**Tracked firefighting robot with water cannon**

**Who needs it and why**
- Fire brigades and plant fire teams, ordering from our catalogue. They send it where heat, gas or collapse would endanger a crew.
- It drags its hoses in, finds the fire, and is driven by radio from a safe distance.

**Volume and maker**
- 100 a year.
- We build special vehicles in small batches. Only simple patterns and moulds pay back. Two fitters and a hoist build each robot.

**Water**
- Throws 80 L/s with 10 bar at the inlets, over the whole range of aim, from straight jet to fog.
- Aims 40° to each side, and from level to 65° up.
- Must not rear up or be pushed away by its own jet.
- Takes two 80 mm hoses with quick couplings (1.6 MPa) that release by radio.
- Waterway rated for 16 bar. It must not hold water that can freeze.

**Driving**
- 1.2 m/s on the level; climbs 25° with hoses off.
- Pulls 1.5 kN of hose drag on level ground.
- Crosses a 150 mm kerb; 100 mm ground clearance at rest.
- Can be towed out dead with 3 kN.

**Size and mass**
- Goes through a 950 mm doorway and a van opening 1,400 mm high.
- At most 2.1 m long with couplings on.
- At most 500 kg, for the tail lift.

**Seeing and sensing**
- Looks all round over standard 1,400 mm machine fences.
- Reports gas and temperature.

**Duty and environment**
- Five hours' work on a 48 V battery.
- Outdoors, wet, with radiant heat for as long as water is supplied. The whole vehicle has to stay cool.
- Electrics to IP65.

**Safety**
- Emergency stop on the vehicle.
- Jet and drive stop by themselves on loss of power or radio.

---

**What the jet does to a small vehicle**

I start with the recoil, because it decides whether the robot stays on its tracks. If 2 of the 10 bar are lost on the way, 8 bar at the nozzle gives √(2 × 800,000 / 1,000) = 40 m/s, and 80 kg/s × 40 m/s = 3.2 kN. The nozzle pivots 912 mm above the ground, so a level jet tips the robot backwards with 3.2 kN × 0.912 m = 2,920 N m. I budget 380 kg for the robot, but a build may come to 420 kg. The lighter one decides: with its centre an estimated 382 mm ahead of the last road wheel, it rights itself with 380 × 9.81 × 0.382 = 1,420 N m, still to be confirmed by weighing. A level jet at full flow would rear it up.

A longer track is the first remedy I try. Even at the full 500 kg, a margin of 1.5 needs 4,380 N m / 4,905 N = 0.89 m from the centre of mass to the last wheel. That is about 1.8 m of ground run before sprocket, idler and couplings are added, which breaks the 2.1 m limit. Outriggers would have to be set down before each shot and lifted before each move.

So I throttle the water. Raising the nozzle helps, because part of the recoil then presses the robot down 621 mm ahead of the last wheel. At 41° the full jet tips with 3,200 × (0.912 × 0.755 − 0.621 × 0.656) = 900 N m, just under the 1,420 / 1.5 = 947 N m that I allow, so this too waits for the weighing. With a level nozzle the recoil may reach only 1,420 / 1.5 / 0.912 = 1,040 N, or 80 × √(1,040 / 3,200) = 46 L/s. A DN100 butterfly valve in the main pipe opens to 29° for a level jet and fully from 41° of elevation. An inclinometer narrows this on slopes. The actuator's spring shuts the valve in 3 s when power goes. Openings set for 420 kg would leave a robot of 380 kg a margin of only 1.5 × 380 / 420 = 1.36.

**Where the water runs**

All water joints stay outside the sealed hull, so a leak falls on a closed lid or on the ground. Two ball swivels and a cast fork lead into a 114.3 × 3 stainless pipe, which ends in a pedestal under the monitor. At 16 bar its hoop stress is 1.6 × 114.3 / 6 = 30 MPa. Drain valves on both sides of the main valve open below 0.3 bar and empty the pipe.

The monitor has a panning bend and a tilting elbow. The simple form would let the jet leave beside the pan axis, at the tilt swivel 110 mm out. Its recoil would then twist the pan drive with 3,200 × 0.11 = 350 N m. I lead the elbow back, so that the jet passes 3 mm from the pan axis and straight through the tilt axis. The drives then mainly overcome seals, friction and the nozzle's weight.

Each axis has a 32:1 worm stage. At 40 % efficiency the tilt motor's 12.5 N m becomes 160 N m and the pan motor's 9.5 N m becomes 122 N m, both at 8°/s. A worm this inefficient locks itself, so neither axis needs a brake. Two 6915 bearings, 50 mm apart, carry each swivel. Dog screws take the torque past the thread of each hollow sleeve, and their heads are also the end stops. Their pockets are drilled with the sleeve pulled tight, so sleeve and socket stay a numbered pair.

The nozzle's ring gap is π × 69 × 9.9 = 2,150 mm². A sleeve with 30 mm of travel shapes the water from straight jet to fog without changing that gap.

**Drives between the tracks**

On 25° the robot needs 380 × 9.81 × sin 25° = 1,575 N, plus about 170 N of rolling drag. Each 1.5 kW motor gives 145 N m behind its 32:1 reducer, at a track radius of 144 mm. Together that is 2 × 145 / 0.144 = 2,010 N continuously, and 4,300 N at peak. Spring-applied brakes of 8 N m hold 2 × 8 × 32 / 0.144 = 3,560 N, more than the jet's horizontal push.

The hull is 488 mm wide inside. Motor and brake take 217 mm, so two in-line units would leave 54 mm for both reducers. Right-angle reducers let the motors lie along the hull. Each sprocket shaft runs in its own bearing housing, which keeps track tension off the reducer.

Wheels bolted rigidly to the frame would put half the robot on one wheel at a kerb. I use six sprung road wheels a side, at 310 N each. On a common arm the damper carries 310 × 141 / 95 = 460 N, and its spring gives 29 N/mm × 15 mm = 435 N at the drawn length, so it settles about a millimetre. The idler sits 302 mm high, which lets the track meet a kerb on its rising front. Each wheel is a pair of discs that straddle the track's guide lugs.

**Seeing over a fence and staying cool**

A fixed camera high enough for a 1,400 mm fence would not enter the van. The head therefore rides on a 110 mm square tube inside a 140 mm column, and a self-locking screw actuator lifts it by 300 mm. Acetal plugs are screwed in to suit the tubes as extruded, so no tube needs machining to width. The head turns half a turn each way, which covers the circle without slip rings.

Beside the mast, twelve 3 mm jets strike a deflector and spread into a curtain over the vehicle. The mast stands 12 mm from the deflector and blocks nearly a third of the sheet, on the right. The curtain is tapped off before the main valve, so it runs on with the jet shut. Above its own shut valve the curtain pipe would stay full and could freeze, so a 3 mm hole under its level run empties it onto the main pipe. While the curtain runs, the hole takes a thirteenth of its water.

**Making a hundred a year**

Plates are laser-cut and folded: 4 to 8 mm stainless for the hull's walls, 1.5 mm steel for the cover, 6 mm S355 for arms and side plates. Each folded piece has to open out flat. The monitor's bends and housings are A356 sand castings round cores, with tube walls of 7 mm and more, machined at seats, faces and threads. Wheels, axles, caps and most nozzle parts are turned. Only a few rubber parts need moulds, and these are simple compression moulds. Motors, reducers, valves, actuators, tracks, worm wheels and bearings are bought.

**Leads, assembly and service**

Power leads run along the hull beside the battery. Mast leads hang in loops inside the column. The monitor's leads pass in a slack bow to a junction box that pans with it. The stop button opens the contactor, so all drives lose power while radio, cameras and curtain stay alive.

The fitters weld and coat the hull, then put the gearmotors in through a 430 × 280 mm belly hatch. Each track frame goes on as a unit, then its track. Battery and electronics follow, then pipework, mast, cover, sensor head, inlets and monitor. In service the front hood slides off forward with the monitor in place and uncovers the battery lid. The belly hatch reaches the motors. With eight screws out on each side, the sprockets idle on their hubs and a dead robot can be towed.

**Against the brief**

- Flow of 80 L/s over the whole aim: missed. Full flow is allowed only from 41° up; level it is about 46 L/s. Is that enough for the buyer, or are outriggers worth their delay? Water runs at 26.5 m/s in the 62 mm bores, a velocity pressure of 3.5 bar, so 2 bar for all losses won't do: the monitor's four quarter turns alone lose about 4 × 0.25 × 3 = 3 bar. The bores of inlets and monitor must grow, to sizes still to be worked out, and swivels and castings with them; the full flow is then to be tested.
- Rearing or sliding: to be tested. The valve's table keeps a margin of 1.5 at 380 kg with the present bores. It depends on the weighed mass and its centre, and wider bores let more water through at each opening, so it must be set anew after them. Near 41° the tracks need a friction of 2.42 / 5.8 = 0.42; where a wet floor gives less, the table must allow less water.
- Aim: met, ±45° and 0 to 75°. Straight jet to fog: the sleeve is there, its patterns are to be tested.
- Waterway at 16 bar: to be tested on the finished waterway.
- Hose couplings: met, DN80, 1.6 MPa, electric release. Draining: to be tested. The curtain pipe's 0.1 L leaves by its hole with 0.6 × 7.1 mm² × 3.3 m/s = 14 mL/s at first, and is out within a minute; the test must also show how much water clings in the level run.
- Speed: met, 13 × 69.5 mm × 93.75 rpm = 1.4 m/s.
- Slope and hose drag: the drives suffice, with 2,010 N against 1,745 N and about 1,690 N (1,930 N and 1,710 N at 420 kg). The 4% left on the slope at 420 kg rests on a guessed rolling drag, but the peak of 4,300 N covers a short climb. Grip is to be tested.
- Kerb: to be tested. Clearance: met, about 120 mm at rest under the belly lid.
- Towing: missed wherever no one can go in to take out the sprockets' screws, because until then the brakes hold 3.56 kN. They need release levers that a tow line, hooked on beforehand, pulls open through a sealed cable, but only at a pull well above the line's own drag, or the brakes would fail to hold at a stop. Levers, cable run and that pull are still to be worked out. The eye is rated for 340 kg, or 3.3 kN.
- Width: met, 845 mm with the monitor forward. Height: met, 1,274 mm with the mast down and the nozzle low, about 1,340 mm with the nozzle fully raised. Length: met, about 1.84 m.
- Mass: 380 kg budgeted, to be weighed. A build 40 kg heavier would still pass.
- Two fitters and a hoist: lifting points and hours are to be worked out on the first robot.
- View: met, camera axis at 1,522 mm, half a turn each way. Gas and temperature: met by the sensor module.
- Five hours: 48 V × 60 Ah / 550 W = 5.2 h, which is thin and to be tested in real duty. A worn or cold battery holds less, so the reserve, and a larger battery if it falls short, must be worked out first.
- IP65: to be tested.
- Cooling the whole vehicle: missed. The sensor head stands above the curtain, so camera and gas sensors limit how close the robot can stay. The head needs its own spray, on a coiled hose that lifts and turns with it and drains downwards, as a hanging loop like that of the leads would hold water; flow, room and how lens and gas vents stay clear are to be worked out. The right side, in the mast's shadow, needs jets of its own, still to be placed, and how far the sheet reaches past the monitor is to be tested.
- Stopping on a fault: the stop button, brakes and spring-shut valve are there; loss of radio is to be tested.

To the buyer: the model that follows doesn't have the wider bores, the brake release, the head's spray or the right side's jets yet. They must be in it, and the valve's table set anew for the wider bores, before it is released.

design.py (build123d, millimetres) builds the pieces and their assembly, and ends with product, the parts list, where each made piece names the folder of its shop programs. Its other words: bodies: what moves as one, the first standing still; joins: how the copies of a body hold; joints: a tree, each at 0 in the pose drawn; stops: copies that meet at the end of a range; loops: pins that close a linkage; couples: gears, screws, belts and cables; followers: pushed along until they touch; rolls: how it runs on the floor; springs: their two ends; cables: drawn only; order: each copy with the way it comes from, and how far; show: about six seconds of the product at work; along: threaded on before the wire is fixed; yearly: how many are made in a year; spec: the ratings, loads, sizes and flows of such a product; drives: what moves each axis; tools: tool points with their payload; tolerances: datums, sizes and fits that matter, by piece. Part 1 of 7:

FILE: design.py
"""Tracked firefighting robot with an electric water monitor. x forward, y to the left, z up."""

import math
from collections import defaultdict
from functools import cache

from build123d import *


def polar(radius, angle, about=(0, 0)):
    return about[0] + radius * math.cos(math.radians(angle)), about[1] + radius * math.sin(math.radians(angle))


def circle_of(diameter, count, start=0, about=(0, 0)):
    return [polar(diameter / 2, start + 360 * k / count, about) for k in range(count)]


def corners_of(length, width, about=(0, 0)):
    return [(about[0] + i * length / 2, about[1] + j * width / 2) for i, j in ((-1, -1), (1, -1), (1, 1), (-1, 1))]


# Standard parts
PITCH = {3: 0.5, 4: 0.7, 5: 0.8, 6: 1, 8: 1.25, 10: 1.5, 12: 1.75, 16: 2}
CORE = {3: 2.5, 4: 3.3, 5: 4.2, 6: 5, 8: 6.8, 10: 8.5, 12: 10.2, 16: 14}
CLEAR = {3: 3.4, 4: 4.5, 5: 5.5, 6: 6.6, 8: 9, 10: 11, 12: 13, 16: 18}
CAP_HEAD = {3: (5.5, 2.5), 4: (7, 3), 5: (8.5, 4), 6: (10, 5), 8: (13, 6), 10: (16, 8), 12: (18, 10)}  # diameter, key
BUTTON_HEAD = {3: (5.7, 2), 4: (7.6, 2.5), 5: (9.5, 3), 6: (10.5, 4)}
HEXAGON = {4: (7, 3.2), 5: (8, 4.7), 6: (10, 5.2), 8: (13, 6.8), 10: (16, 8.4), 12: (18, 10.8), 16: (24, 14.8)}  # across flats, nut's height
CIRCLIPS = {10: (9.6, 1, 1.8, 3.3, 1.5), 20: (19, 1.2, 2.6, 4, 2), 25: (23.9, 1.2, 3, 4.4, 2)}  # DIN 471: groove, thickness, width, lug, hole
BEARINGS = {"3204": (20, 47, 20.6), "6009": (45, 75, 16), "6915": (75, 105, 16), "7004": (20, 42, 12), "6805": (25, 37, 7)}
# One ring of each bearing is pressed: the outer in a wheel (N7, on an h6 axle), else the inner (k6, in an H7 bore)
SEATS = {number: (bore - 0.01, outside - 0.02, width) if number == "3204" else (bore + 0.01, outside, width) for number, (bore, outside, width) in BEARINGS.items()}
WASHERS = {"Washer M5": (5.3, 10, 1), "Washer M10": (10.5, 20, 2), "Large washer": (10.5, 30, 2.5)}  # bore, outside, thickness
GLAND_THREAD, GLAND_PITCH, GLAND_BORE = 16, 1.5, 10

# Sheet metal
EDGE_BREAK = 0.3  # brushed onto the cut edges that a hand meets, where a piece is too large to tumble

# Hull
HULL_REAR, HULL_FRONT, HULL_HALF, HULL_FLOOR, HULL_TOP = -78, 1245, 250, 130, 345
HULL_WALL, HULL_SIDE, HULL_BEND, RIM = 4, 6, 6, 8
RIM_Z, FLOOR_Z, HULL_INNER = HULL_TOP - RIM, HULL_FLOOR + HULL_WALL, HULL_HALF - HULL_SIDE
HULL_LINE = [(HULL_REAR, RIM_Z), (HULL_REAR, HULL_FLOOR), (1010, HULL_FLOOR), (HULL_FRONT, 262), (HULL_FRONT, RIM_Z)]
LID_X = (268, 970)  # centres of the two hatches
LID_LENGTH, LID_WIDTH, LID_LAP, LID, LID_GASKET = 536, 492, 28, 6, 2
LID_FOAM, LID_SPACER_D = 3, 12  # spacers stop the lids with the foam squeezed by a third
LID_TOP = HULL_TOP + LID_GASKET + LID
LID_SCREWS = [(i * (LID_LENGTH - LID_LAP) / 4, j * (LID_WIDTH - LID_LAP) / 6) for i in range(-2, 3) for j in (-3, -1, 1, 3) if abs(i) == 2 or abs(j) == 3]
BELLY_X, BELLY_OPENING, BELLY_FRAME, BELLY_LID = 225, (430, 280), 6, 5  # the service hatch under the track drives
BELLY_SIZE = [size + 2 * LID_LAP for size in BELLY_OPENING]
BELLY_SCREWS = [(i * (BELLY_SIZE[0] - LID_LAP) / 4, j * (BELLY_SIZE[1] - LID_LAP) / 6) for i in range(-2, 3) for j in (-3, -1, 1, 3) if abs(i) == 2 or abs(j) == 3]
CROSS_MEMBER_X, CROSS_MEMBER_DEPTH = (550, 706), 50  # under the monitor
POSTS = [(187, 297), (255, 264), (475, 301), (719, 301), (932, 264), (1017, 302)]
POST_D, POST_SPIGOT, POST_THREAD = 36, 20, 23
LUG, LUG_WIDTH, LUG_HEIGHT, LUG_HOLE = 5, 30, 85, 70  # tabs that carry the cover
ANTENNA_LUG_HOLES = (LUG_HOLE, LUG_HOLE - 20)
COVER_SCREWS = [(500, 390), (617, 390), (704, 390), (892, 390), (1085, 372)]
BOSS_D, BOSS_HEIGHT = 20, 16  # tapped bosses on the floor
TRAY_Z = FLOOR_Z + BOSS_HEIGHT
CONTROL_TRAY_SCREWS = corners_of(280, 190)
POWER_TRAY_SCREWS = corners_of(290, 412, (600, 0))
STRAP_X, STRAP_SPAN = (808, 928), 412
STOP_BUTTON, POWER_BUTTON, CHARGE_SOCKET, TOW_EYE = (65, 250), (80, 175), (-40, 257), (0, 160)  # y, z on the rear wall
PANEL_HOLE, CHARGE_HOLE, CHARGE_SCREWS = 22.3, 46, corners_of(52, 52)  # 22 mm operators to IEC 60947-5-1
CHAIN_SCREW = (-115, 250)  # holds the chain of the charging socket's cap
REAR_GLANDS, BATTERY_GAUGE, BATTERY_GAUGE_D = [(-110, 195), (115, 245)], (126, 188), 60
DECK_GLANDS = {"monitor": (615, -180), "monitor power": (575, -180), "deck": (650, 180), "main valve": (680, 215), "whip": (-30, 200), "left aerial": (-30, 160), "right aerial": (-30, -160)}
TOW_GUSSET, TOW_EYE_THREAD = (BELLY_X - BELLY_SIZE[0] / 2 - HULL_REAR - HULL_WALL, 46, 20), 20
TOW_BAR_Z, TOW_BAR, TOW_BAR_SPAN = 318, 20, 150

# Tracks and wheels: centres are (x, z)
TRACK_Y, TRACK_WIDTH, CARCASS, TREAD, TRACK_LINKS = 347.5, 150, 14, 11, 47
GUIDE_HEIGHT, GUIDE_IN, GUIDE_OUT = 22, 11, 31
SPROCKET, SPROCKET_D, SPROCKET_TIP, SPROCKET_TEETH = (-8, 210), 274, 302, 13  # the teeth reach right through the carcass
SPROCKET_PLATE, SPROCKET_CHEEK = 10, 4
HUB_SCREWS, CHEEK_SCREWS = circle_of(92, 8, 22.5), circle_of(136, 6, 30)
WHEEL_D, TYRE, IDLER_D, ROLLER_D = 130, 8, 160, 90
WHEEL_Z = TREAD + CARCASS + WHEEL_D / 2
IDLER, APPROACH, FRONT_WHEEL, ROLLERS = (1205, 302), (1164, 157), (1055, WHEEL_Z), [(835, 376), (411, 376)]
TRACK_CROWN = (1000, -290, 700)  # the stiff upper run arches between idler and roller
WHEEL_IN, WHEEL_OUT, WHEEL_SEAT, CAP_SEAT = 34, 68, 39, 66  # from the track's middle plane
CAP_D, CAP, CAP_SCREWS, CAP_THREAD = 74, 3, circle_of(60, 4, 45), 9
AXLE_D, AXLE_COLLAR, AXLE_GROOVE, AXLE_END, AXLE_FLAT = 25, 30, 59.7, 64.5, 11
AXLE_WAIST_D, AXLE_WAIST = 18, 20  # the sprocket's teeth pass here when the rear arm squeezes its bump stop
IDLER_BEVEL = 13  # leads the guide lugs in, and clears the bogie's pivot bolt when the idler is drawn back

# Suspension
PLATE_IN, PLATE = 24, 6
PLATE_OUT = PLATE_IN + PLATE
CHEEK_IN, CHEEK = 17, 6
CHEEK_OUT = CHEEK_IN + CHEEK
PIVOTS = [(307 + 165 * k, 231) for k in range(5)]
BOGIE_PIVOT = (1138, 222)
ARM_DROP = WHEEL_Z - PIVOTS[0][1]
# An arm: its wheels, and its dampers' lower eyes with their slopes, all from the pivot
SWING_ARM = dict(wheels=[(ARM_DROP, ARM_DROP)], eyes=[(-80, -57, 111)])
REAR_ARM = dict(wheels=[(-162, ARM_DROP)], eyes=[(-94, -73, 118)])
BOGIE = dict(wheels=[(x - BOGIE_PIVOT[0], z - BOGIE_PIVOT[1]) for x, z in (FRONT_WHEEL, APPROACH)], eyes=[(-84, -47, 124), (-29, -40, 125)])
ARMS = [(PIVOTS[0], REAR_ARM), *[(p, SWING_ARM) for p in PIVOTS[1:]], (BOGIE_PIVOT, BOGIE)]
UPPER_SLOT, LOWER_SLOT = (0.15, 0.33), (0.58, 0.8)  # an arm's slots, as shares of the way from its pivot to its wheel
REAR_LOWER_SLOT = (0.66, LOWER_SLOT[1])  # starts below the damper's eye, which lies near the rear arm's centre line
SLEEVE_D, SLEEVE_BORE, BUSH_D, BOSS_SPIGOT, BOSS_HALF = 16, 10.5, 18, 26, 22.7  # pivots
DAMPER_LENGTH, DAMPER_STROKE, REAR_DAMPER_STROKE, DAMPER_NOSE = 115, 23, 15, 54
SPRING_SEAT, SPRING_LENGTH, SPRING_FREE, SPRING_D, SPRING_WIRE, SPRING_COILS = 27, 75, 90, 44, 5.5, 5.5
FORK_GUIDES, ANCHOR_SCREWS = [(1108, 302), (1072, 321)], [(991, 321), (991, 299)]
# Track tensioner: the jack screw stands above the side plates, where a spanner reaches it under the track
FORK_REAR, FORK_BRIDGE, FORK_SPACER_D, FORK_BACK, FORK_AHEAD = 1046, 8, 20, 35, 12  # drawn right back, the idler leaves the track 47 slack
JACK_Z, JACK_LENGTH, JACK_SEAT, ANCHOR_LENGTH, ANCHOR_HEIGHT = 356, 100, 28, 20, 80
FORK_IN, FORK_TOP = PLATE_IN - CHEEK, JACK_Z + JACK_SEAT / 2
PLATE_TOP, PLATE_TIES = 338, [(598, 323), (631, 323)]
PLATE_WINDOWS = [
    [(250, 313, 3), (308, 318, 3), (286, 286, 3)], [(376, 299, 3), (403, 332, 3), (430, 306, 3)], [(402, 287, 3), (444, 296, 3), (432, 268, 3)],
    [(570, 287, 3), (596, 300, 3), (630, 278, 3), (606, 266, 3)], [(768, 297, 3), (816, 333, 3), (822, 293, 3), (801, 269, 3)],
]

# Track drives: lengths run outward from the hull's side
DRIVE_FLANGE, DRIVE_FLANGE_THICK, DRIVE_SPIGOT, DRIVE_SCREWS = 138, 10, 90, circle_of(116, 4, 45)
DRIVE_BEARINGS, DRIVE_NOSE, DRIVE_SEAL_D = (-3, 38), 66, 62
SHAFT_D, SHAFT_START, HUB_START, HUB_END, HUB_D = 40, -66, 68, 118, 64
KEY_WIDTH, KEY_HEIGHT, KEY_LENGTH, KEY_SEAT, KEYS = 12, 8, 40, 15, (-40, 93)  # DIN 6885 A
KEYWAY_TOP, HUB_FLANGE, HUB_WASHER, SHAFT_THREAD = KEY_SEAT + KEY_HEIGHT + 0.3, 12, 4, 24
SPROCKET_MID = TRACK_Y - HULL_HALF
HUB_FACE = SPROCKET_MID - SPROCKET_PLATE / 2 - SPROCKET_CHEEK
REDUCER, REDUCER_LENGTH, REDUCER_RATIO, MOTOR_LENGTH, MOTOR_SHAFT = 110, 135, 32, 175, 19
MOTOR_SCREWS, BRAKE_SCREWS, BRAKE_LENGTH = circle_of(130, 4, 45), circle_of(90, 3, 30), 42

# Electrics in the hull
BATTERY, BATTERY_X, BATTERY_MAT = (250, 376, 180), 870, 3
BATTERY_TOP, BATTERY_GRIP, BATTERY_GRIP_Y, BATTERY_STOP = FLOOR_Z + BATTERY_MAT + BATTERY[2], (80, 120, 45), 105, (200, 30, 6)
STRAP, STRAP_WIDTH, TRAY = 3, 30, 5
STRAP_PAD, STRAP_PAD_LENGTH, STRAP_PAD_Y, STRAP_GAP = 10, 50, 155, 6.5  # the straps squeeze their pads by a third
TRAY_TOP = TRAY_Z + TRAY
# A bought unit on a tray: length, width, height; it has a foot 12 long at each end
DRIVER, CONVERTER, CONTACTOR, FUSE_HOLDER, RADIO, DISTRIBUTOR_SIZE = (150, 100, 52), (110, 74, 36), (56, 56, 64), (80, 34, 34), (84, 60, 26), (130, 60, 30)
UNIT_FOOT, UNIT_FOOT_THICK = 12, 3
DRIVER_AT = {-1: (600, -140), 1: (600, 140)}
CONVERTER_AT, CONTACTOR_AT = {"control": (520, 40), "drives": (520, -40)}, (665, 0)
RADIO_AT, VIDEO_AT, BOARD_AT, FUSE_AT = (-65, -52), (-65, 52), (85, 0), (50, -84)  # on the control tray, which lies in the bow under the front lid
BOARD, BOARD_THICK, BOARD_CORNER, BOARD_HOLE, BOARD_SCREWS, STANDOFF = (100, 120), 1.6, 3, 3.2, corners_of(90, 110), 8
PLUG_HEIGHT, BOARD_PLUGS = 9, {
    "drive 1": (33, 38), "drive 2": (33, 8), "supply": (33, -36), "monitor": (44, -36), "drive 3": (-33, 38), "power": (30, 55),
    "deck": (-44, 6), "video": (-35, 5), "head": (-44, -23), "radio": (-35, -24), "stop": (-44, -42),
    "left driver": (28, -54), "right driver": (-6, -54), "left release": (12, -54), "right release": (-22, -54),
}
BATTERY_SOCKET_Z, BATTERY_SOCKETS = 120, {"plus": (15, 22), "minus": (-35, 22), "charge": (-85, 22), "auxiliary": (165, 14), "isolator": (135, 14)}  # y, diameter; they face the bow
DISTRIBUTOR_PORTS = [(26 * k, y) for k in range(-2, 3) for y in (-15, 15)]
DISTRIBUTOR, DISTRIBUTOR_SCREWS = (900, 60), corners_of(DISTRIBUTOR_SIZE[0] + UNIT_FOOT, DISTRIBUTOR_SIZE[1] - 16)
INCLINOMETER, INCLINOMETER_AT = (48, 48, 26), (1060, 45)  # on the front lid

# Pipework: DN100 pipe and short-radius elbow
MONITOR_X, INLET_Z = 630, 466
PIPE_D, PIPE_WALL, ELBOW_R = 114.3, 3, 102
FLANGE_D, FLANGE_THICK, FLANGE_SCREWS, FLANGE_GASKET = 220, 20, circle_of(180, 8, 22.5), 2  # EN 1092-1 DN100 PN16
FLANGE_SOCKET, FLANGE_RUBBER, SOCKET_GASKET = 5, 2.5, 5  # both gaskets are squeezed by a fifth
FLANGE_Z = INLET_Z + ELBOW_R - FLANGE_SOCKET
PEDESTAL_PLATE, PEDESTAL_LEG_Y = 8, 66
PEDESTAL_SCREWS = corners_of(110, 250, (MONITOR_X, 0)) + corners_of(40, 250, (MONITOR_X, 0))
SADDLE_X, SADDLE, SADDLE_SCREWS = -40, 12, [(-34, -105), (-34, 105)]
INLET_FLANGE_D, INLET_FLANGE, INLET_SCREWS = 164, 16, circle_of(142, 6)
CURTAIN_PORT_X, CURTAIN_PORT_Z, CURTAIN_PORT_D, VALVE_Z, VALVE_SEAT = 360, 538, 24, 564, 24
G_HALF, G_PITCH = 20.955, 1.814  # G1/2, ISO 228
MAIN_VALVE_X, MAIN_VALVE_LENGTH, MAIN_VALVE_D, MAIN_VALVE_BORE, MAIN_VALVE_OPEN = 430, 80, 156, 100, 32
VALVE_STEM, VALVE_SQUARE, VALVE_PAD_Z, VALVE_PAD, VALVE_PAD_SCREWS = 16, 11, 125, 10, circle_of(70, 4, 45)  # ISO 5211 F07
VALVE_ACTUATOR, VALVE_ACTUATOR_X, VALVE_GLAND_Z = (230, 130, 105), 70, DECK_GLANDS["main valve"][1]
PIPE_END, STUB_START, STUB_END = MAIN_VALVE_X - MAIN_VALVE_LENGTH / 2, MAIN_VALVE_X + MAIN_VALVE_LENGTH / 2, MONITOR_X - ELBOW_R

# Inlet branch, ball swivels and DN80 hose couplings
FORK_X, LEG_ANGLE, LEG_LENGTH, TRUNK_D, TRUNK_BORE, LEG_D, LEG_BORE = -70, 28, 125, 116, 100, 90, 62
LEG_COLLAR_D, LEG_COLLAR = 98, 28
WATER_THREAD, WATER_PITCH, WATER_THREAD_LENGTH, SOCKET_GASKET_BORE = 72, 2, 20, 65
CHECK_D, CHECK_NOSE, CHECK_BORE, CHECK_SEAT, CHECK_END, FLAP_HINGE, FLAP_OPEN = 66, 60, 56, -28, -38, (2, 1.6), 85  # a check valve in each leg
BALL_D, BALL_AT, BALL_NECK, BALL_BORE, BALL_END, BALL_THREAD, BALL_SWING = 90, 50, 60, 52, 78, 104, 22
BALL_BACK, BALL_PEGS, BALL_SEAT_D, BALL_SEAT_MOUTH, BALL_SEAT = -28, circle_of(62, 2, 90), 98, 82, 19.5
NUT_D, NUT_MOUTH, NUT_START, NUT_END, SOCKET_NECK = 114, 87, -27, 25, BALL_THREAD - 3
NUT_SCREW_Z, NUT_SCREW_ANGLES, NUT_SCREW_LENGTH = -21, (0, 90), 8  # they bear on the socket's neck behind its thread, wherever the nut comes tight
HOSE_DROOP = {-1: (7, 7), 1: (20, 0)}  # down and inward, as the hoses pull

# Water curtain
CURTAIN, CURTAIN_TOP, CURTAIN_HEAD, CURTAIN_CAP, CURTAIN_TUBE, CURTAIN_WALL, CURTAIN_BEND = (250, -38), 1123, 104, 26, 20, 3, 40
CURTAIN_CAP_D, CURTAIN_SLOPE, CURTAIN_DRAIN_X = 64, 30, 60
CURTAIN_NECK, CURTAIN_SEAT, CURTAIN_THREAD, CURTAIN_SPIGOT, CURTAIN_JETS, CURTAIN_JET_D, CURTAIN_JET_Z = 36, 86, 30, 10, 12, 3, 82.5

# Mast
MAST, MAST_TOP, COLUMN, COLUMN_WALL = (259, -154), 1156, 140, 4
MAST_FOOT, MAST_FOOT_SCREWS, CLINCH_HOLE, MAST_GLANDS = 8, corners_of(174, 100), 10.5, [(-38, -36), (-23, 0), (-38, 36)]
COLUMN_START, COLUMN_END = LID_TOP + MAST_FOOT, MAST_TOP - 24
CLADDING_GAP, CLADDING_PLAY = (36, 84), 0.4  # the dark strip, at the deck and at the top; room for the paint
CLADDING_SCREWS, CLADDING_SIDE_SCREWS = [(46, 690), (49, 838), (52, 986), (55, 1118)], (1013, 1069)
LIFT_TUBE, LIFT_START, LIFT_STROKE, LIFT_CAP = 110, 624, 300, 22
# Both tubes stay as extruded, so nothing depends on their widths: the guide plugs are screwed in to suit, and cap and pins lie against one wall
GUIDE, GUIDE_PITCH, GUIDE_PLAY, GUIDE_SLOT, GUIDE_APART, TUBE_PLAY = 16, 1, 0.1, (2, 2), 60, 1.5
GUIDE_LENGTH, GUIDE_Z = (COLUMN - LIFT_TUBE) / 2 - GUIDE_PLAY, (LIFT_START + 16, COLUMN_END - 16)
LOWER_GUIDES, UPPER_GUIDES = ([(way * GUIDE_APART / 2, z) for way in (-1, 1)] for z in GUIDE_Z)
LIFT_CAP_WIDTH, LIFT_CAP_WALLS, LIFT_CAP_SCREWS = LIFT_TUBE - 2 * COLUMN_WALL - TUBE_PLAY, (0, 270), [(way * 12, -LIFT_CAP / 2) for way in (-1, 1)]
LIFT_PINS, LIFT_PIN_D, LIFT_PIN_GROOVE, LIFT_OFFSET = (585, 990), 10, (10.2, 11.3), 15
LIFT_PIN_THREAD, LIFT_PIN_PILOT = 10, (5.2, 13)  # screwed to one wall, and sliding on a set screw in the other
CAP_BORE, HEAD_MOTOR_D, HEAD_MOTOR_PILOT, HEAD_MOTOR_WALL = 34, 36, 22, 4
SPINDLE_TEETH, PINION_TEETH, GEAR_WIDTH, GEAR_BACKLASH, SPINDLE_BORE = 60, 20, 8, 0.08, 16  # module 1
HEAD_MOTOR_AT = polar((SPINDLE_TEETH + PINION_TEETH) / 2, 135)
HEAD_MOTOR_SCREWS, SPINDLE_SCREWS = circle_of(28, 4, 0, HEAD_MOTOR_AT), circle_of(40, 4, 45)
RACE_SCREWS = circle_of(44.6, 2, 45)  # their heads keep the spindle's bearings down
# The head's stop: a pin pushes a dog along its slot, which leaves half a turn each way
HEAD_STOP_R, HEAD_DOG_ANGLE, HEAD_DOG_TRAVEL, HEAD_DOG_SLOT, HEAD_DOG_WEB, HEAD_DOG_ROOM = 55.5, 225, 17.2, 6.1, 9.8, 6
HEAD_DOG, HEAD_PIN = polar(HEAD_STOP_R, HEAD_DOG_ANGLE), polar(-HEAD_STOP_R, HEAD_DOG_ANGLE)
LIFT_END = MAST_TOP - 2
# A wiper shuts the column, the cap's brim roofs the lift tube, and a skirt under the head runs on that brim round the gears
CAP_BRIM, CAP_BRIM_WIDTH, WIPER_HEIGHT, WIPER_SPIGOT, LIP_PRESS = 3, 137, 7, 5, 0.4
SKIRT_BORE, SKIRT_D, SKIRT_LIP_D, SKIRT_WALL, SKIRT_KNEE = 119, 128, 135, 1.5, 9

# Sensor head
HEAD_Z, HEAD_HEIGHT, HEAD_WALL, HEAD_FLOOR = 1172, 100, 1.5, 4
ROOF, ROOF_LENGTH, ROOF_HALF, ROOF_SLOPE, ROOF_EAVES = 1.5, 240, 76, 0.8, (78, 60)  # its wings end at these heights, at the ends and in the middle
ROOF_SCREWS, WING_SCREWS = corners_of(210, 120), [(-105, 84), (0, 69), (105, 84)]


def on_wing(z, depth=ROOF):
    """The (y, z) that lies depth under the roof's left wing."""
    return ROOF_HALF + ROOF_SLOPE * (HEAD_HEIGHT - z) - depth * math.hypot(1, ROOF_SLOPE), z


HEAD_ENDS, HEAD_TAIL, HEAD_FACE = {-1: (-118, -122), 1: (112, 122)}, (-126, -158), (136, 154)  # x at the floor and at the roof
TAIL_BEVELS, FACE_BEVELS, HEAD_SEAM = (25, 25, 25), (12, 6, 0), 0.65  # slopes of the sides, the wings and the top
HEAD_FOOT, HEAD_WAIST, HEAD_LEDGE, HEAD_VENT_Z = 88, 36, 22, 46  # half the width at the floor; the height at which a side's three facets meet
HEAD_SCREWS, FACE_SCREWS, HEAD_NUT_HOLE = corners_of(180, 152), [(123, -60), (123, 60)], 5.4
HEAD_CORNERS = dict(gap=0.35, relief=2)  # the welds fill them
HEAD_CAMERA_Y, SPEAKER_Y = -32, 48
CAMERA_D, CAMERA_BEZEL, CAMERA_LENGTH, CAMERA_SCREWS = 62, 90, 84, circle_of(78, 4, 45)
GAS_SENSOR, GAS_SENSOR_AT = (70, 110, 44), (-67, 0)

# Cover
SKIN, COVER_REAR, DECK_Z, DECK_HALF, CREASE_X, BONNET_SLOPE = 1.5, -66, 602, 250, 868, 9.2
WALL_Y, EAVE_Y, BEVEL_DROP, EAVE_DROP = HULL_HALF + LUG + SKIN, 271, 25, 48
MITRE_GAP = 0.14  # deck and bonnet meet on their inner edges, and the weld fills the vee
COVER_END, HOOD_START = MONITOR_X - 0.5, MONITOR_X + 0.5  # the cover and its front hood part on the monitor's axis
SEAM_SCREW_X, SEAM_SCREW_Y, SEAM_SCREW_Z, SEAM_TAB = 617, 230, (467, 542), (34, 18)
EAVE_DIP = [(337, DECK_Z - EAVE_DROP), (100, 497), (COVER_REAR, 526)]
VENT_Z, VENT_ROWS = 511, [(-20, 48), (-10, 70), (0, 88), (10, 70), (20, 48)]
NOSE_X, NOSE_HALF, NOSE_CORNER_X, NOSE_BOTTOM = 1304, 115, 1247, 380
CHIN_Z, CHIN_Y, CHIN_SLOTS = 346, (122, 232), [(42 + 15 * k, 363) for k in range(3)]
NOSE_CAMERA_Z, OBSTACLE_Z, OBSTACLE_SCREWS = 522, 428, corners_of(170, 64)
LAMP_AT, LAMP_D, LAMP_BEZEL, LAMP_SCREWS = (82, 458), 96, 3, circle_of(112, 4, 45)  # along the corner facet, and height
RIDGE_Z, RIDGE_HALF, RIDGE_FLARE = 607, 48, 0.68
PLINTH_Z, PLINTH_FOOT, PLINTH_TOP = 637, (505, CREASE_X - 2, -138, 138), (515, 798, -114, 114)
HUMP_Z, HUMP_FOOT, HUMP_TOP = 638, (COVER_REAR + 1, 345, 100, 248), (-40, 265, 120, 216)
DUCT, DUCT_TOP = (216, 306, 10), 992  # rear, front and left face of the curtain pipe's duct
DUCT_RIGHT = MAST[1] + COLUMN / 2 + SKIN + 1
DUCT_COVER, DUCT_OPENING, DUCT_SCREWS = (82, 382), (56, 330), [(32 * k, 180 * way) for k in (-1, 0, 1) for way in (-1, 1)]
DECK_SCREWS = [(way * x, y) for x, y in ((172, 73), (172, -65), (96, -73)) for way in (-1, 1)] + [(0, 234)]  # from the mast's axis
DOUBLER, DOUBLER_EDGE = 4, [(184, -86), (184, 80), (12, 246)]  # stiffens the deck round the mast
PILOT_LAMPS, WHIP, WHIP_HEIGHT, LAMP_FLANGE_D, WHIP_FLANGE_D = [(26, -93), (26, -189)], (15, 170), 202, 60, 48
AERIAL_X, AERIAL_Y, AERIAL_Z, AERIAL_TIP, AERIAL_BRACKET, AERIAL_BASE, AERIAL_NOTCH = -128, 205, 444, 966, 4, (36, 14), (48, 40)
PLINTH_GROMMETS, GROMMET_HOLE = [(540, -88), (715, -80)], 20
JET_LEAD_Z = PLINTH_Z + 25  # the jet camera's lead lies so low that the tilt motor pans past above it

# Monitor
PAN_Z, BEND_Z, BEND_R, RETURN_R, BEND_RISE, TILT_Y, ELEVATION = 754, 871, 68, 71, 17, -110, 19
WATERWAY_D, WATERWAY_BORE, BEND_BORE, SOCKET_D, RISER_FOOT, RISER_NECK = 80, 62, 66, 88, 136, 56
OUTLET_R, OUTLET_START, OUTLET_END = 48, 18, 72
RISER_Z = FLANGE_Z + FLANGE_THICK + FLANGE_GASKET
PAN_RANGE, ELEVATION_RANGE = (-46, 46), (-1, 76)  # from stop to stop; in work the controller stays a degree inside
GAUGE_Y, GAUGE_BOSS, GAUGE_THREAD, GAUGE_PITCH = -106, 52, 13.157, 1.337  # G1/4

# Both swivels: z runs along the swivel from the worm's plane, and the worm lies along y at -x
HOUSING_D, HOUSING_END, MOUTH, MOUTH_FLANGE_D, MOUTH_FLANGE, RETAINER = 118, 46, -38, 146, 8, 8
MOUTH_CIRCLE, RETURN_SCREW_ANGLES = 130, range(-135, 136, 30)  # none lies under the return bend's tube, where no driver would reach it
PAN_SCREWS = circle_of(MOUTH_CIRCLE, 12, 15)
RETURN_SCREWS, TILT_SCREWS = ([polar(MOUTH_CIRCLE / 2, angle + turn) for angle in RETURN_SCREW_ANGLES] for turn in (0, BEND_RISE))
SLEEVE_SHOULDER, SLEEVE_TAIL, SEAL_Z, RACE_Z, RACE_RELIEF, WEEP_D = 47, 45, 40, 17, 96, 3
LOCK_DEPTH, DOG_SIZE, DOG_LENGTH, DOG_SEAT = 11, 10, 10, 42.8  # screws that key a socket to its sleeve
DOG_POINT, DOG_POCKET = (8, 3.5), (8.2, DOG_LENGTH + 0.3)  # the pocket's drill passes through the tapped hole
STOP_LUG, STOP_LUG_BORE = 16, 90
MODULE, WHEEL_TEETH, WHEEL_WIDTH, WORM_PITCH_D, WORM_LENGTH, WORM_TURNS, WORM_BACKLASH = 3, 32, 24, 35, 44, 3, 0.3
WHEEL_RIM, WHEEL_HUB, WHEEL_BORE, WHEEL_FIT = 104, 82, 76, 76.01  # H7 on k6
WHEEL_KEY, WHEEL_KEY_Z, WHEEL_KEY_SEAT, WHEEL_KEYWAY = (25, 5), -2.5, 35, 40.3  # two of DIN 6885 A, each under a tooth
SEAL_LAND, SEAL_GROOVE, WORM_SHIM = 74.8, 70.2, 1
WORM_X = -(MODULE * WHEEL_TEETH + WORM_PITCH_D) / 2
LEAD_ANGLE = math.degrees(math.atan(MODULE / WORM_PITCH_D))
BARREL_HALF, BARREL_MILLED, BARREL_END, BARREL_SCREWS, WORM_BEARING = 28, 31.5, 61, corners_of(44, 44), 45
GEARMOTOR_D, PAN_MOTOR_LENGTH, TILT_MOTOR_LENGTH, END_PLATE = 52, 135, 184, 8
KNOB_D, KNOB_HUB, KNOB_BORE, KNOB_FLAT, KNOB_START, KNOB_END, KNOB_GRIP = 54, 26, 12, 5, 71, 95, 12
KNOB_SCALLOPS, TANG, PILOT_BORE, WORM_SEAL_D, WORM_STEM = circle_of(KNOB_D + 8, 8, 22.5), (6, 7), 36, 22, KNOB_BORE - 0.05

# Junction box behind the bend
BOX_WALL, BOX_DRAFT, BOX_PLATE, BOX_Z, BOX_SIZE = 4.5, 2, 4, 935, (130, 166, 66)
BOX_FOAM, BOX_GAP, BOX_COLLAR = 3, 2, 8  # spacers stop the box with its foam squeezed by a third
BOX_SCREWS, BOX_MOUNT = corners_of(114, 150), corners_of(36, 40)
BOX_GLANDS, BOX_GLAND_DEPTH = {"drive 1": (-1, 38), "drive 2": (-1, 8), "supply": (-1, -52), "power": (-1, -22), "drive 3": (1, 38)}, 44  # side, height

# Nozzle: z runs along the jet from the tilt axis, x down and y to the left
BASE_END, NOZZLE_D, NOZZLE_END, NOZZLE_TIP = 144, 80, 368, 425
BASE_LUG_D, BASE_LUG_END, BASE_FLUTE, BASE_FLUTES = 98, 96, 12, [(90 * k + 12, 90 * k + 78) for k in range(4)]  # four lugs for a hose spanner
BASE_MOUTH, BASE_MOUTH_D, SPIDER, SPIDER_D, SPIDER_VANE, STEM_D, STEM_THREAD = 4, 73.8, 16, 68, 3, 16, 20
FLARE_D, FLARE, BAFFLE_D, BAFFLE_START, BAFFLE_RIM, BAFFLE_END = 76, 15, 64, 352, 376, 379  # the throat lies between flare and baffle
FOG_START, FOG_D, FOG_END, FOG_STROKE, FOG_PIN = 308, 104, 404, 30, 320
FOG_BORE, FOG_BUSH_D, FOG_SEAL, FOG_EYE = 88, 85, 330, 22
BUMPER_START, BUMPER_D, BUMPER_RIBS, FOG_TEETH = 336, 132, 10, 36
CLAMP_START, CLAMP_THICK, CLAMP_SLIT = 152, 20, 4
ACTUATOR_Y, ACTUATOR_LENGTH, ACTUATOR_SCREWS, ACTUATOR_GLAND = 62, 104, [(-20, 72), (20, 72)], (-57, 72)
JET_CAMERA_Y, JET_CAMERA_SCREWS = -80, [(-18, -72), (18, -72)]


# ---------------------------------------------------------------- features that many pieces share

UP = (Align.CENTER, Align.CENTER, Align.MIN)
DOWN = (Align.CENTER, Align.CENTER, Align.MAX)


def facing(origin, way, x=None):
    """A plane at origin that looks along way; its x is the product's x wherever that can be."""
    way = Vector(way).normalized()
    x = Vector(x or ((0, 1, 0) if abs(way.X) > 0.99 else (1, 0, 0)))
    return Plane(origin, (x - way * x.dot(way)).normalized(), way)


def outline(points, plane=Plane.XY):
    """A sketch through corners (x, y) or (x, y, radius)."""
    spots, runs = [Vector(p[:2]) for p in points], []
    for k, (corner, spot) in enumerate(zip(points, spots)):
        back, on = ((other - spot).normalized() for other in (spots[k - 1], spots[(k + 1) % len(spots)]))
        half, radius = math.radians(back.get_angle(on) / 2), sum(corner[2:])
        leg, crown = radius / math.tan(half), radius / math.sin(half) - radius
        runs.append([spot + back * leg, spot + (back + on).normalized() * crown, spot + on * leg] if radius else [spot])
    edges = []
    for run, following in zip(runs, runs[1:] + runs[:1]):
        edges += [Edge.make_three_point_arc(*run)] if len(run) > 1 else []
        edges.append(Edge.make_line(run[-1], following[0]))
    with BuildSketch(plane) as sketch:
        make_face(edges)
    return sketch.sketch


def slab(points, thickness, plane=Plane.XY, mode=Mode.ADD):
    """Extrudes an outline along its plane's normal."""
    extrude(outline(points, plane), amount=thickness, dir=plane.z_dir, mode=mode)


def rounded(length, width, radius, about=(0, 0)):
    return [(*p, radius) for p in corners_of(length, width, about)]


def belt_round(circles):
    """The taut loop round circles (x, y, radius), which are listed anticlockwise."""
    normals = []
    for a, b in zip(circles, circles[1:] + circles[:1]):
        heading = math.atan2(b[1] - a[1], b[0] - a[0])
        normals.append(math.degrees(heading - math.acos((a[2] - b[2]) / math.dist(a[:2], b[:2]))))
    edges = []
    for k, (a, b) in enumerate(zip(circles, circles[1:] + circles[:1])):
        wrap = (normals[k] - normals[k - 1]) % 360
        edges.append(Edge.make_three_point_arc(*(polar(a[2], normals[k - 1] + wrap * f, a) for f in (0, 0.5, 1))))
        edges.append(Edge.make_line(polar(a[2], normals[k], a), polar(b[2], normals[k], b)))
    return Wire(edges)


def turned(corners, at=Plane.XY, mode=Mode.ADD):
    """Revolves a half section of corners (diameter, z) or (diameter, z, chamfer) about the normal of at."""
    spots, points = [Vector(c[0] / 2, c[1]) for c in corners], []
    for k, (corner, spot) in enumerate(zip(corners, spots)):
        beside = (spots[k - 1], spots[(k + 1) % len(spots)])
        points += [spot + (other - spot).normalized() * corner[2] for other in beside] if len(corner) > 2 else [spot]
    section = outline([(p.X, p.Y) for p in points], Plane(at.origin, at.x_dir, -at.y_dir))
    revolve(section.faces(), Axis(at.origin, at.z_dir), mode=mode)


def ring(bore, outside, start, end):
    return [(bore, start), (outside, start), (outside, end), (bore, end)]


def drilled(plane, points, diameter, depth):
    """Plain holes that go into the face at plane."""
    with Locations(plane), Locations(*points):
        Cylinder(diameter / 2, depth, align=DOWN, mode=Mode.SUBTRACT)


def pointed(plane, points, diameter, depth):
    """Blind holes that end in the drill's point."""
    drilled(plane, points, diameter, depth)
    with Locations(plane.offset(-depth)), Locations(*points):
        Cone(0, diameter / 2, 0.3 * diameter, align=DOWN, mode=Mode.SUBTRACT)


def slotted(plane, points, travel, width, depth, angle=0):
    """Slots that go into the face at plane; travel lies between the centres of their ends."""
    with BuildSketch(plane) as slots:
        with Locations(*points):
            SlotCenterToCenter(travel, width, rotation=angle)
    extrude(slots.sketch, amount=depth, dir=-plane.z_dir, mode=Mode.SUBTRACT)


def tapped(plane, points, size, depth):
    """Blind tapped holes: the thread, then three pitches of core hole and the drill's point."""
    floor = depth + 3 * PITCH[size]
    with Locations(plane), Locations(*points):
        Cylinder(size / 2, depth, align=DOWN, mode=Mode.SUBTRACT)
        Cylinder(CORE[size] / 2, floor, align=DOWN, mode=Mode.SUBTRACT)
        with Locations((0, 0, -floor)):
            Cone(0, CORE[size] / 2, 0.3 * CORE[size], align=DOWN, mode=Mode.SUBTRACT)


def break_edges(edges, size):
    """Chamfers cut edges; with a size of 0 they stay square, as the laser leaves them."""
    if size and edges:
        chamfer(edges, size)


def cut_edges(plate, welded=()):
    """The outline and the openings of a flat piece, on both faces, without its round holes and the seam along the welded corners."""
    seam = [(Vector(a) + b) / 2 for a, b in zip(welded, welded[1:])]
    return [edge for edge in plate.edges().filter_by(Plane.XY) if not edge.is_closed and Vector(edge.center().X, edge.center().Y) not in seam]


def vent_edges(panel):
    """The rims of a folded piece's slots and windows."""
    return [edge for face in panel.faces() for rim in face.inner_wires() for edge in rim.edges() if not edge.is_closed]


def folded(facets, thickness, radius, out, gap=0.2, relief=0, edge=0):
    """Sheet metal from the flat facets of one skin. The first looks along out; each further one is bent from
    the first earlier facet with which it shares an edge, and other shared edges are left as open seams.
    A bend stops short of a corner of three facets by the relief, and the sides that are cut are broken by edge."""
    rims = [[Vector(p) for p in facet] for facet in facets]
    sides = lambda rim: list(zip(rim, rim[1:] + rim[:1]))
    normal = lambda rim: sum((a.cross(b) for a, b in sides(rim)), Vector()).normalized()
    if normal(rims[0]).dot(Vector(out)) < 0:
        rims[0].reverse()
    setback, bends = defaultdict(float), []
    for k in range(1, len(rims)):
        if any(side in sides(rims[k]) for rim in rims[:k] for side in sides(rim)):
            rims[k].reverse()
        shared = [(j, m, sides(rims[k]).index((b, a))) for j in range(k) for m, (a, b) in enumerate(sides(rims[j])) if (b, a) in sides(rims[k])]
        for j, m, n in shared:
            a, b = sides(rims[j])[m]
            half = math.tan(math.radians(normal(rims[j]).get_angle(normal(rims[k])) / 2))
            convex = normal(rims[j]).cross(normal(rims[k])).dot(b - a) > 0
            if j == shared[0][0]:
                setback[j, m] = setback[k, n] = (radius + thickness * convex) * half
                bends.append((j, m, k, n, convex))
            else:
                setback[j, m] = setback[k, n] = thickness * half + gap
    flats = []
    for k, rim in enumerate(rims):
        inward, flat = [normal(rim).cross(b - a).normalized() for a, b in sides(rim)], []
        for m, point in enumerate(rim):
            u, v, s, t = inward[m - 1], inward[m], setback[k, (m - 1) % len(rim)], setback[k, m]
            flat.append(point + (u * (s - t * u.dot(v)) + v * (t - s * u.dot(v))) / (1 - u.dot(v) ** 2))
        flats.append(flat)
        bent = [m for j, m, *_ in bends if j == k] + [n for *_, child, n, _ in bends if child == k]
        cut = [(a + b) / 2 - normal(rim) * depth for m, (a, b) in enumerate(sides(flat)) if m not in bent for depth in (0, thickness)]
        with BuildPart(mode=Mode.PRIVATE) as facet:
            extrude(Face(Wire.make_polygon(flat)), amount=thickness, dir=-normal(rim))
            break_edges([side for side in facet.edges() if side.center() in cut], edge)
        add(facet.part)
    for j, m, k, n, convex in bends:
        (a, b), (d, c) = sides(flats[j])[m], sides(flats[k])[n]
        along, sign = (b - a).normalized(), 1 if convex else -1
        short = [relief * (sum(spot in rim for rim in rims) > 2) for spot in sides(rims[j])[m]]
        start, end = max(0, (c - a).dot(along)) + short[0], min((b - a).length, (d - a).dot(along)) - short[1]
        first, last = normal(rims[j]) * sign, normal(rims[k]) * sign
        centre = a + along * start - first * (radius + thickness * convex)
        arcs = [Edge.make_three_point_arc(*(centre + way * r for way in (first, (first + last).normalized(), last))) for r in (radius, radius + thickness)]
        ends = [Edge.make_line(arcs[0] @ f, arcs[1] @ f) for f in (0, 1)]
        extrude(Face(Wire(arcs + ends)), amount=end - start, dir=along)


def gear_outline(module, teeth, backlash, plane=Plane.XY):
    """Involute teeth of 20 degrees; the first tooth points along x."""
    pitch, root, tip = module * teeth / 2, module * (teeth / 2 - 1.2), module * (teeth / 2 + 1)
    base = pitch * math.cos(math.radians(20))
    involute = lambda r: math.tan(math.acos(base / r)) - math.acos(base / r)
    half = lambda r: math.degrees((math.pi * module / 2 - backlash) / (2 * pitch) + involute(pitch) - involute(max(r, base)))
    low = max(root, base)
    with BuildSketch(plane) as sketch:
        with BuildLine():
            for k in range(teeth):
                at, step = 360 * k / teeth, 360 / teeth
                for way in (-1, 1):
                    ThreePointArc(*(polar(r, at + way * half(r)) for r in (low, (low + tip) / 2, tip)))
                    if root < base:
                        Line(polar(root, at + way * half(root)), polar(base, at + way * half(base)))
                ThreePointArc(*(polar(tip, at + way * half(tip)) for way in (-1, 0, 1)))
                ThreePointArc(*(polar(root, at + turn) for turn in (half(root), step / 2, step - half(root))))
        make_face()
    return sketch.sketch


def hexagon(across, start, height, mode=Mode.ADD):
    slab(circle_of(across / math.cos(math.radians(30)), 6), height, Plane.XY.offset(start), mode)


# ---------------------------------------------------------------- standard parts


@cache
def make_cap_screw(size, length):
    head, key = CAP_HEAD[size]
    with BuildPart() as screw:
        turned([(0, -length), (size, -length, 0.4), (size, 0), (head, 0), (head, size, size / 10), (0, size)])
        hexagon(key, size / 2, size, Mode.SUBTRACT)
    return screw.part


@cache
def make_button_screw(size, length):
    (head, key), height = BUTTON_HEAD[size], 0.55 * size
    with BuildPart() as screw:
        turned([(0, -length), (size, -length, 0.4), (size, 0), (head, 0), (head, height), (0, height)])
        fillet(screw.edges().group_by(Axis.Z)[-1], 0.85 * height)
        hexagon(key, 0.4 * height, size, Mode.SUBTRACT)
    return screw.part


@cache
def make_countersunk_screw(size, length):
    with BuildPart() as screw:
        turned([(0, -length), (size, -length, 0.4), (size, -0.62 * size), (2.24 * size, 0), (0, 0)])
        hexagon(BUTTON_HEAD[size][1], -0.4 * size, size, Mode.SUBTRACT)
    return screw.part


@cache
def make_set_screw(size, length):
    with BuildPart() as screw:
        turned([(0, -length), (size, -length, 0.5), (size, 0, 0.4), (0, 0)])
        hexagon(size / 2, -0.4 * size, size, Mode.SUBTRACT)
    return screw.part


@cache
def make_hexagon_bolt(size, length):
    with BuildPart() as bolt:
        turned([(0, -length), (size, -length, 0.6), (size, 0), (0, 0)])
        hexagon(HEXAGON[size][0], 0, 0.625 * size)
    return bolt.part


@cache
def make_lock_nut(size):
    across, height = HEXAGON[size]
    top = height + max(0.3 * size, 1.8)
    with BuildPart() as nut:
        hexagon(across, 0, height)
        turned([(0, 0), (0.94 * across, 0), (0.94 * across, top, 0.07 * across), (0, top)])
        Hole(size / 2)
    return nut.part


@cache
def make_thin_nut(size, across, height):
    with BuildPart() as nut:
        hexagon(across, 0, height)
        Hole(size / 2)
    return nut.part


@cache
def make_washer(name):
    bore, outside, thickness = WASHERS[name]
    with BuildPart() as washer:
        turned(ring(bore, outside, 0, thickness))
    return washer.part


def raceway(number, play=0):
    """Corners of the inner ring's outside, with the groove in which the balls hold it."""
    bore, outside, width = BEARINGS[number]
    land, floor = (bore + share * (outside - bore) + 2 * play for share in (0.32, 0.2))
    low, high = 0.3 * width + play, 0.7 * width - play
    return [(land, low), (floor, low), (floor, high), (land, high)]


@cache
def make_inner_ring(number):
    (bore, _, width), groove = BEARINGS[number], raceway(number)
    with BuildPart() as inner:
        turned([(bore, 0, 0.3), (groove[0][0], 0), *groove, (groove[0][0], width), (bore, width, 0.3)])
    return inner.part


@cache
def make_outer_ring(number):
    """The outer ring with its balls and seals, which lie 0.3 below its faces."""
    (bore, outside, width), balls = BEARINGS[number], raceway(number, 0.05)
    split, land = balls[0][0], outside - 0.3 * (outside - bore)
    with BuildPart() as outer:
        turned([(split, 0.3), (land, 0.3), (land, 0), (outside, 0, 0.3), (outside, width, 0.3), (land, width), (land, width - 0.3), (split, width - 0.3), *balls[::-1]])
    return outer.part


@cache
def make_shaft_circlip(shaft):
    groove, thickness, width, lug, hole = CIRCLIPS[shaft]
    inner, gap = groove / 2, 1.2 + 0.12 * shaft
    apart = gap / 2 + hole
    down = math.sqrt((inner + lug - hole) ** 2 - apart**2)
    with BuildPart() as clip:
        with BuildSketch() as flat:
            with Locations((0, 0.2 * width)):
                Circle(inner + 0.8 * width)
            with Locations((-apart, -0.6 * inner), (apart, -0.6 * inner)):
                Rectangle(2 * hole, inner + lug, align=(Align.CENTER, Align.MAX))
            Circle(inner + lug, mode=Mode.INTERSECT)
            Circle(inner, mode=Mode.SUBTRACT)
            Rectangle(gap, inner + 2 * lug, align=(Align.CENTER, Align.MAX), mode=Mode.SUBTRACT)
            fillet(flat.vertices(), 0.15 * width)
            with Locations((-apart, -down), (apart, -down)):
                Circle(hole / 2, mode=Mode.SUBTRACT)
        extrude(amount=thickness)
    return clip.part


@cache
def make_housing_circlip():
    with BuildPart() as clip:
        turned(ring(66, 78, 0, 2.5))
        with Locations((0, -39)):
            Box(13, 20, 8, mode=Mode.SUBTRACT)
        drilled(Plane.XY.offset(2.5), [polar(36, -106), polar(36, -74)], 3, 2.5)
    return clip.part


@cache
def make_o_ring(bore, cord):
    with BuildPart() as seal:
        Torus((bore + cord) / 2, cord / 2)
    return seal.part


@cache
def make_cable_gland():
    with BuildPart() as gland:
        turned([(0, -8), (GLAND_THREAD, -8), (GLAND_THREAD, 7), (19, 7), (19, 22, 3), (0, 22)])
        hexagon(20, 0, 4)
        hexagon(20, 8, 8)
        Hole(GLAND_BORE / 2)
    return gland.part


# ---------------------------------------------------------------- hull

REAR_WALL = Plane.YZ.offset(HULL_REAR + HULL_WALL)
BOW_FOOT, BOW_TOP = (Vector(x, 0, z) for x, z in HULL_LINE[2:4])
BOW = Plane((BOW_FOOT + BOW_TOP) / 2, (0, 1, 0), (BOW_TOP - BOW_FOOT).cross(Vector(0, 1, 0))).offset(HULL_WALL)  # inside the sloping plate
FLOOR_BOSSES = POWER_TRAY_SCREWS + [(x, side * STRAP_SPAN / 2) for x in STRAP_X for side in (-1, 1)]


@cache
def make_hull_floor():
    strips = [[(a[0], -HULL_INNER, a[1]), (b[0], -HULL_INNER, b[1]), (b[0], HULL_INNER, b[1]), (a[0], HULL_INNER, a[1])] for a, b in zip(HULL_LINE, HULL_LINE[1:])]
    with BuildPart() as floor:
        folded(strips, HULL_WALL, HULL_BEND, out=(-1, 0, 0))
        drilled(REAR_WALL, [STOP_BUTTON, POWER_BUTTON], PANEL_HOLE, HULL_WALL)
        drilled(REAR_WALL, [CHARGE_SOCKET], CHARGE_HOLE, HULL_WALL)
        drilled(REAR_WALL, [Vector(CHARGE_SOCKET) + p for p in CHARGE_SCREWS] + [CHAIN_SCREW], 4, HULL_WALL)
        drilled(REAR_WALL, [TOW_EYE], CLEAR[12], HULL_WALL)
        drilled(REAR_WALL, REAR_GLANDS + [BATTERY_GAUGE], GLAND_THREAD, HULL_WALL)
        belly = Plane((BELLY_X, 0, FLOOR_Z))
        slab(rounded(*BELLY_OPENING, 20), -HULL_WALL, belly, Mode.SUBTRACT)
        drilled(belly, BELLY_SCREWS, 8, HULL_WALL)
        drilled(Plane.YZ.offset(HULL_FRONT), [(side * TOW_BAR_SPAN / 2, TOW_BAR_Z) for side in (-1, 1)], CLEAR[10], HULL_WALL)
    return floor.part

@cache
def make_hull_side():
    with BuildPart() as side:
        slab([HULL_LINE[0], *[(*p, HULL_BEND + HULL_WALL) for p in HULL_LINE[1:-1]], HULL_LINE[-1]], HULL_SIDE)
        face = Plane.XY.offset(HULL_SIDE)
        drilled(face, [SPROCKET], DRIVE_SPIGOT + 0.4, HULL_SIDE)
        drilled(face, [Vector(SPROCKET) + p for p in DRIVE_SCREWS], CLEAR[10], HULL_SIDE)
        drilled(face, POSTS, POST_SPIGOT + 0.3, HULL_SIDE)
    return side.part


@cache
def make_hull_rim(edge=EDGE_BREAK):
    with BuildPart() as rim:
        slab(corners_of(HULL_FRONT - HULL_REAR, 2 * HULL_HALF, ((HULL_FRONT + HULL_REAR) / 2, 0)), RIM)
        face = Plane.XY.offset(RIM)
        for x in LID_X:
            slab(rounded(LID_LENGTH - 2 * LID_LAP, LID_WIDTH - 2 * LID_LAP, 8, (x, 0)), RIM, mode=Mode.SUBTRACT)
            drilled(face, [(x + u, v) for u, v in LID_SCREWS], 6, RIM)
        drilled(face, PEDESTAL_SCREWS + SADDLE_SCREWS, 8, RIM)
        drilled(face, DECK_GLANDS.values(), GLAND_THREAD, RIM)
        break_edges(cut_edges(rim.part), edge)
    return rim.part


@cache
def make_cross_member():
    with BuildPart() as member:
        slab(corners_of(2 * HULL_INNER, CROSS_MEMBER_DEPTH), HULL_WALL)
    return member.part


@cache
def make_plate_post():
    length = TRACK_Y - PLATE_OUT - HULL_HALF
    with BuildPart() as post:
        turned([(0, -HULL_SIDE), (POST_SPIGOT, -HULL_SIDE, 0.5), (POST_SPIGOT, 0), (POST_D, 0), (POST_D, length, 1), (0, length)])
        tapped(Plane.XY.offset(length), [(0, 0)], 10, POST_THREAD)
    return post.part


def lug_plate(heights):
    slab([(-LUG_WIDTH / 2, 0), (LUG_WIDTH / 2, 0), (LUG_WIDTH / 2, LUG_HEIGHT, 8), (-LUG_WIDTH / 2, LUG_HEIGHT, 8)], LUG)
    drilled(Plane.XY.offset(LUG), [(0, height) for height in heights], 5, LUG)


@cache
def make_cover_lug():
    with BuildPart() as lug:
        lug_plate([LUG_HOLE])
    return lug.part


@cache
def make_antenna_lug():
    with BuildPart() as lug:
        lug_plate(ANTENNA_LUG_HOLES)
    return lug.part


@cache
def make_floor_boss():
    with BuildPart() as boss:
        turned([(6, 0), (BOSS_D, 0), (BOSS_D, BOSS_HEIGHT, 0.5), (6, BOSS_HEIGHT)])
    return boss.part


@cache
def make_lid_gasket():
    with BuildPart() as gasket:
        slab(rounded(LID_LENGTH, LID_WIDTH, 14), LID_FOAM)
        slab(rounded(LID_LENGTH - 2 * LID_LAP, LID_WIDTH - 2 * LID_LAP, 8), LID_FOAM, mode=Mode.SUBTRACT)
        drilled(Plane.XY.offset(LID_FOAM), LID_SCREWS, LID_SPACER_D + 0.4, LID_FOAM)
    return gasket.part


@cache
def make_lid_spacer():
    with BuildPart() as spacer:
        turned(ring(6.4, LID_SPACER_D, 0, LID_GASKET))
    return spacer.part


def lid_plate():
    slab(rounded(LID_LENGTH, LID_WIDTH, 14), LID)
    drilled(Plane.XY.offset(LID), LID_SCREWS, 7, LID)


@cache
def make_rear_lid():
    with BuildPart() as lid:
        lid_plate()
        under_mast = Plane((MAST[0] - LID_X[0], MAST[1], LID))
        drilled(under_mast, MAST_FOOT_SCREWS, CLINCH_HOLE, LID)
        drilled(under_mast, MAST_GLANDS, GLAND_THREAD, LID)
    return lid.part


@cache
def make_front_lid():
    with BuildPart() as lid:
        lid_plate()
        drilled(Plane((DISTRIBUTOR[0] - LID_X[1], DISTRIBUTOR[1], LID)), DISTRIBUTOR_SCREWS, 4, LID)
        drilled(Plane((-LID_X[1], 0, LID)), foot_holes(INCLINOMETER, INCLINOMETER_AT), 4, LID)
    return lid.part


def belly_ring(thickness, hole):
    slab(rounded(*BELLY_SIZE, 14), thickness)
    slab(rounded(*BELLY_OPENING, 20), thickness, mode=Mode.SUBTRACT)
    drilled(Plane.XY.offset(thickness), BELLY_SCREWS, hole, thickness)


@cache
def make_belly_frame():
    with BuildPart() as frame:
        belly_ring(BELLY_FRAME, 6)
    return frame.part


@cache
def make_belly_gasket():
    with BuildPart() as gasket:
        belly_ring(LID_FOAM, LID_SPACER_D + 0.4)
    return gasket.part


@cache
def make_belly_lid(edge=EDGE_BREAK):
    with BuildPart() as lid:
        slab(rounded(*BELLY_SIZE, 14), BELLY_LID)
        countersunk(Plane.XY.offset(BELLY_LID), BELLY_SCREWS, 6, BELLY_LID)
        break_edges(cut_edges(lid.part), edge)
    return lid.part


@cache
def make_tow_bar():
    half = TOW_BAR_SPAN / 2
    with BuildPart() as bar:
        slab([(0, -half - 15), (52, -half - 15, 20), (52, half + 15, 20), (0, half + 15), (0, half - 15), (30, half - 15, 10), (30, 15 - half, 10), (0, 15 - half)], TOW_BAR)
        tapped(facing((0, 0, TOW_BAR / 2), (-1, 0, 0)), [(-half, 0), (half, 0)], 10, 19)
    return bar.part


TOW_GUSSET_FACE = facing((0, TOW_EYE[1] - FLOOR_Z, TOW_GUSSET[2] / 2), (-1, 0, 0))


@cache
def make_tow_gusset():
    """Takes the towing eye's pull into the floor and the frame of its hatch."""
    length, height, thickness = TOW_GUSSET
    with BuildPart() as gusset:
        slab([(0, HULL_BEND + 1), (HULL_BEND + 1, 0), (length, 0), (length, 12), (34, height), (0, height)], thickness)
        tapped(TOW_GUSSET_FACE, [(0, 0)], 12, TOW_EYE_THREAD)
    return gusset.part
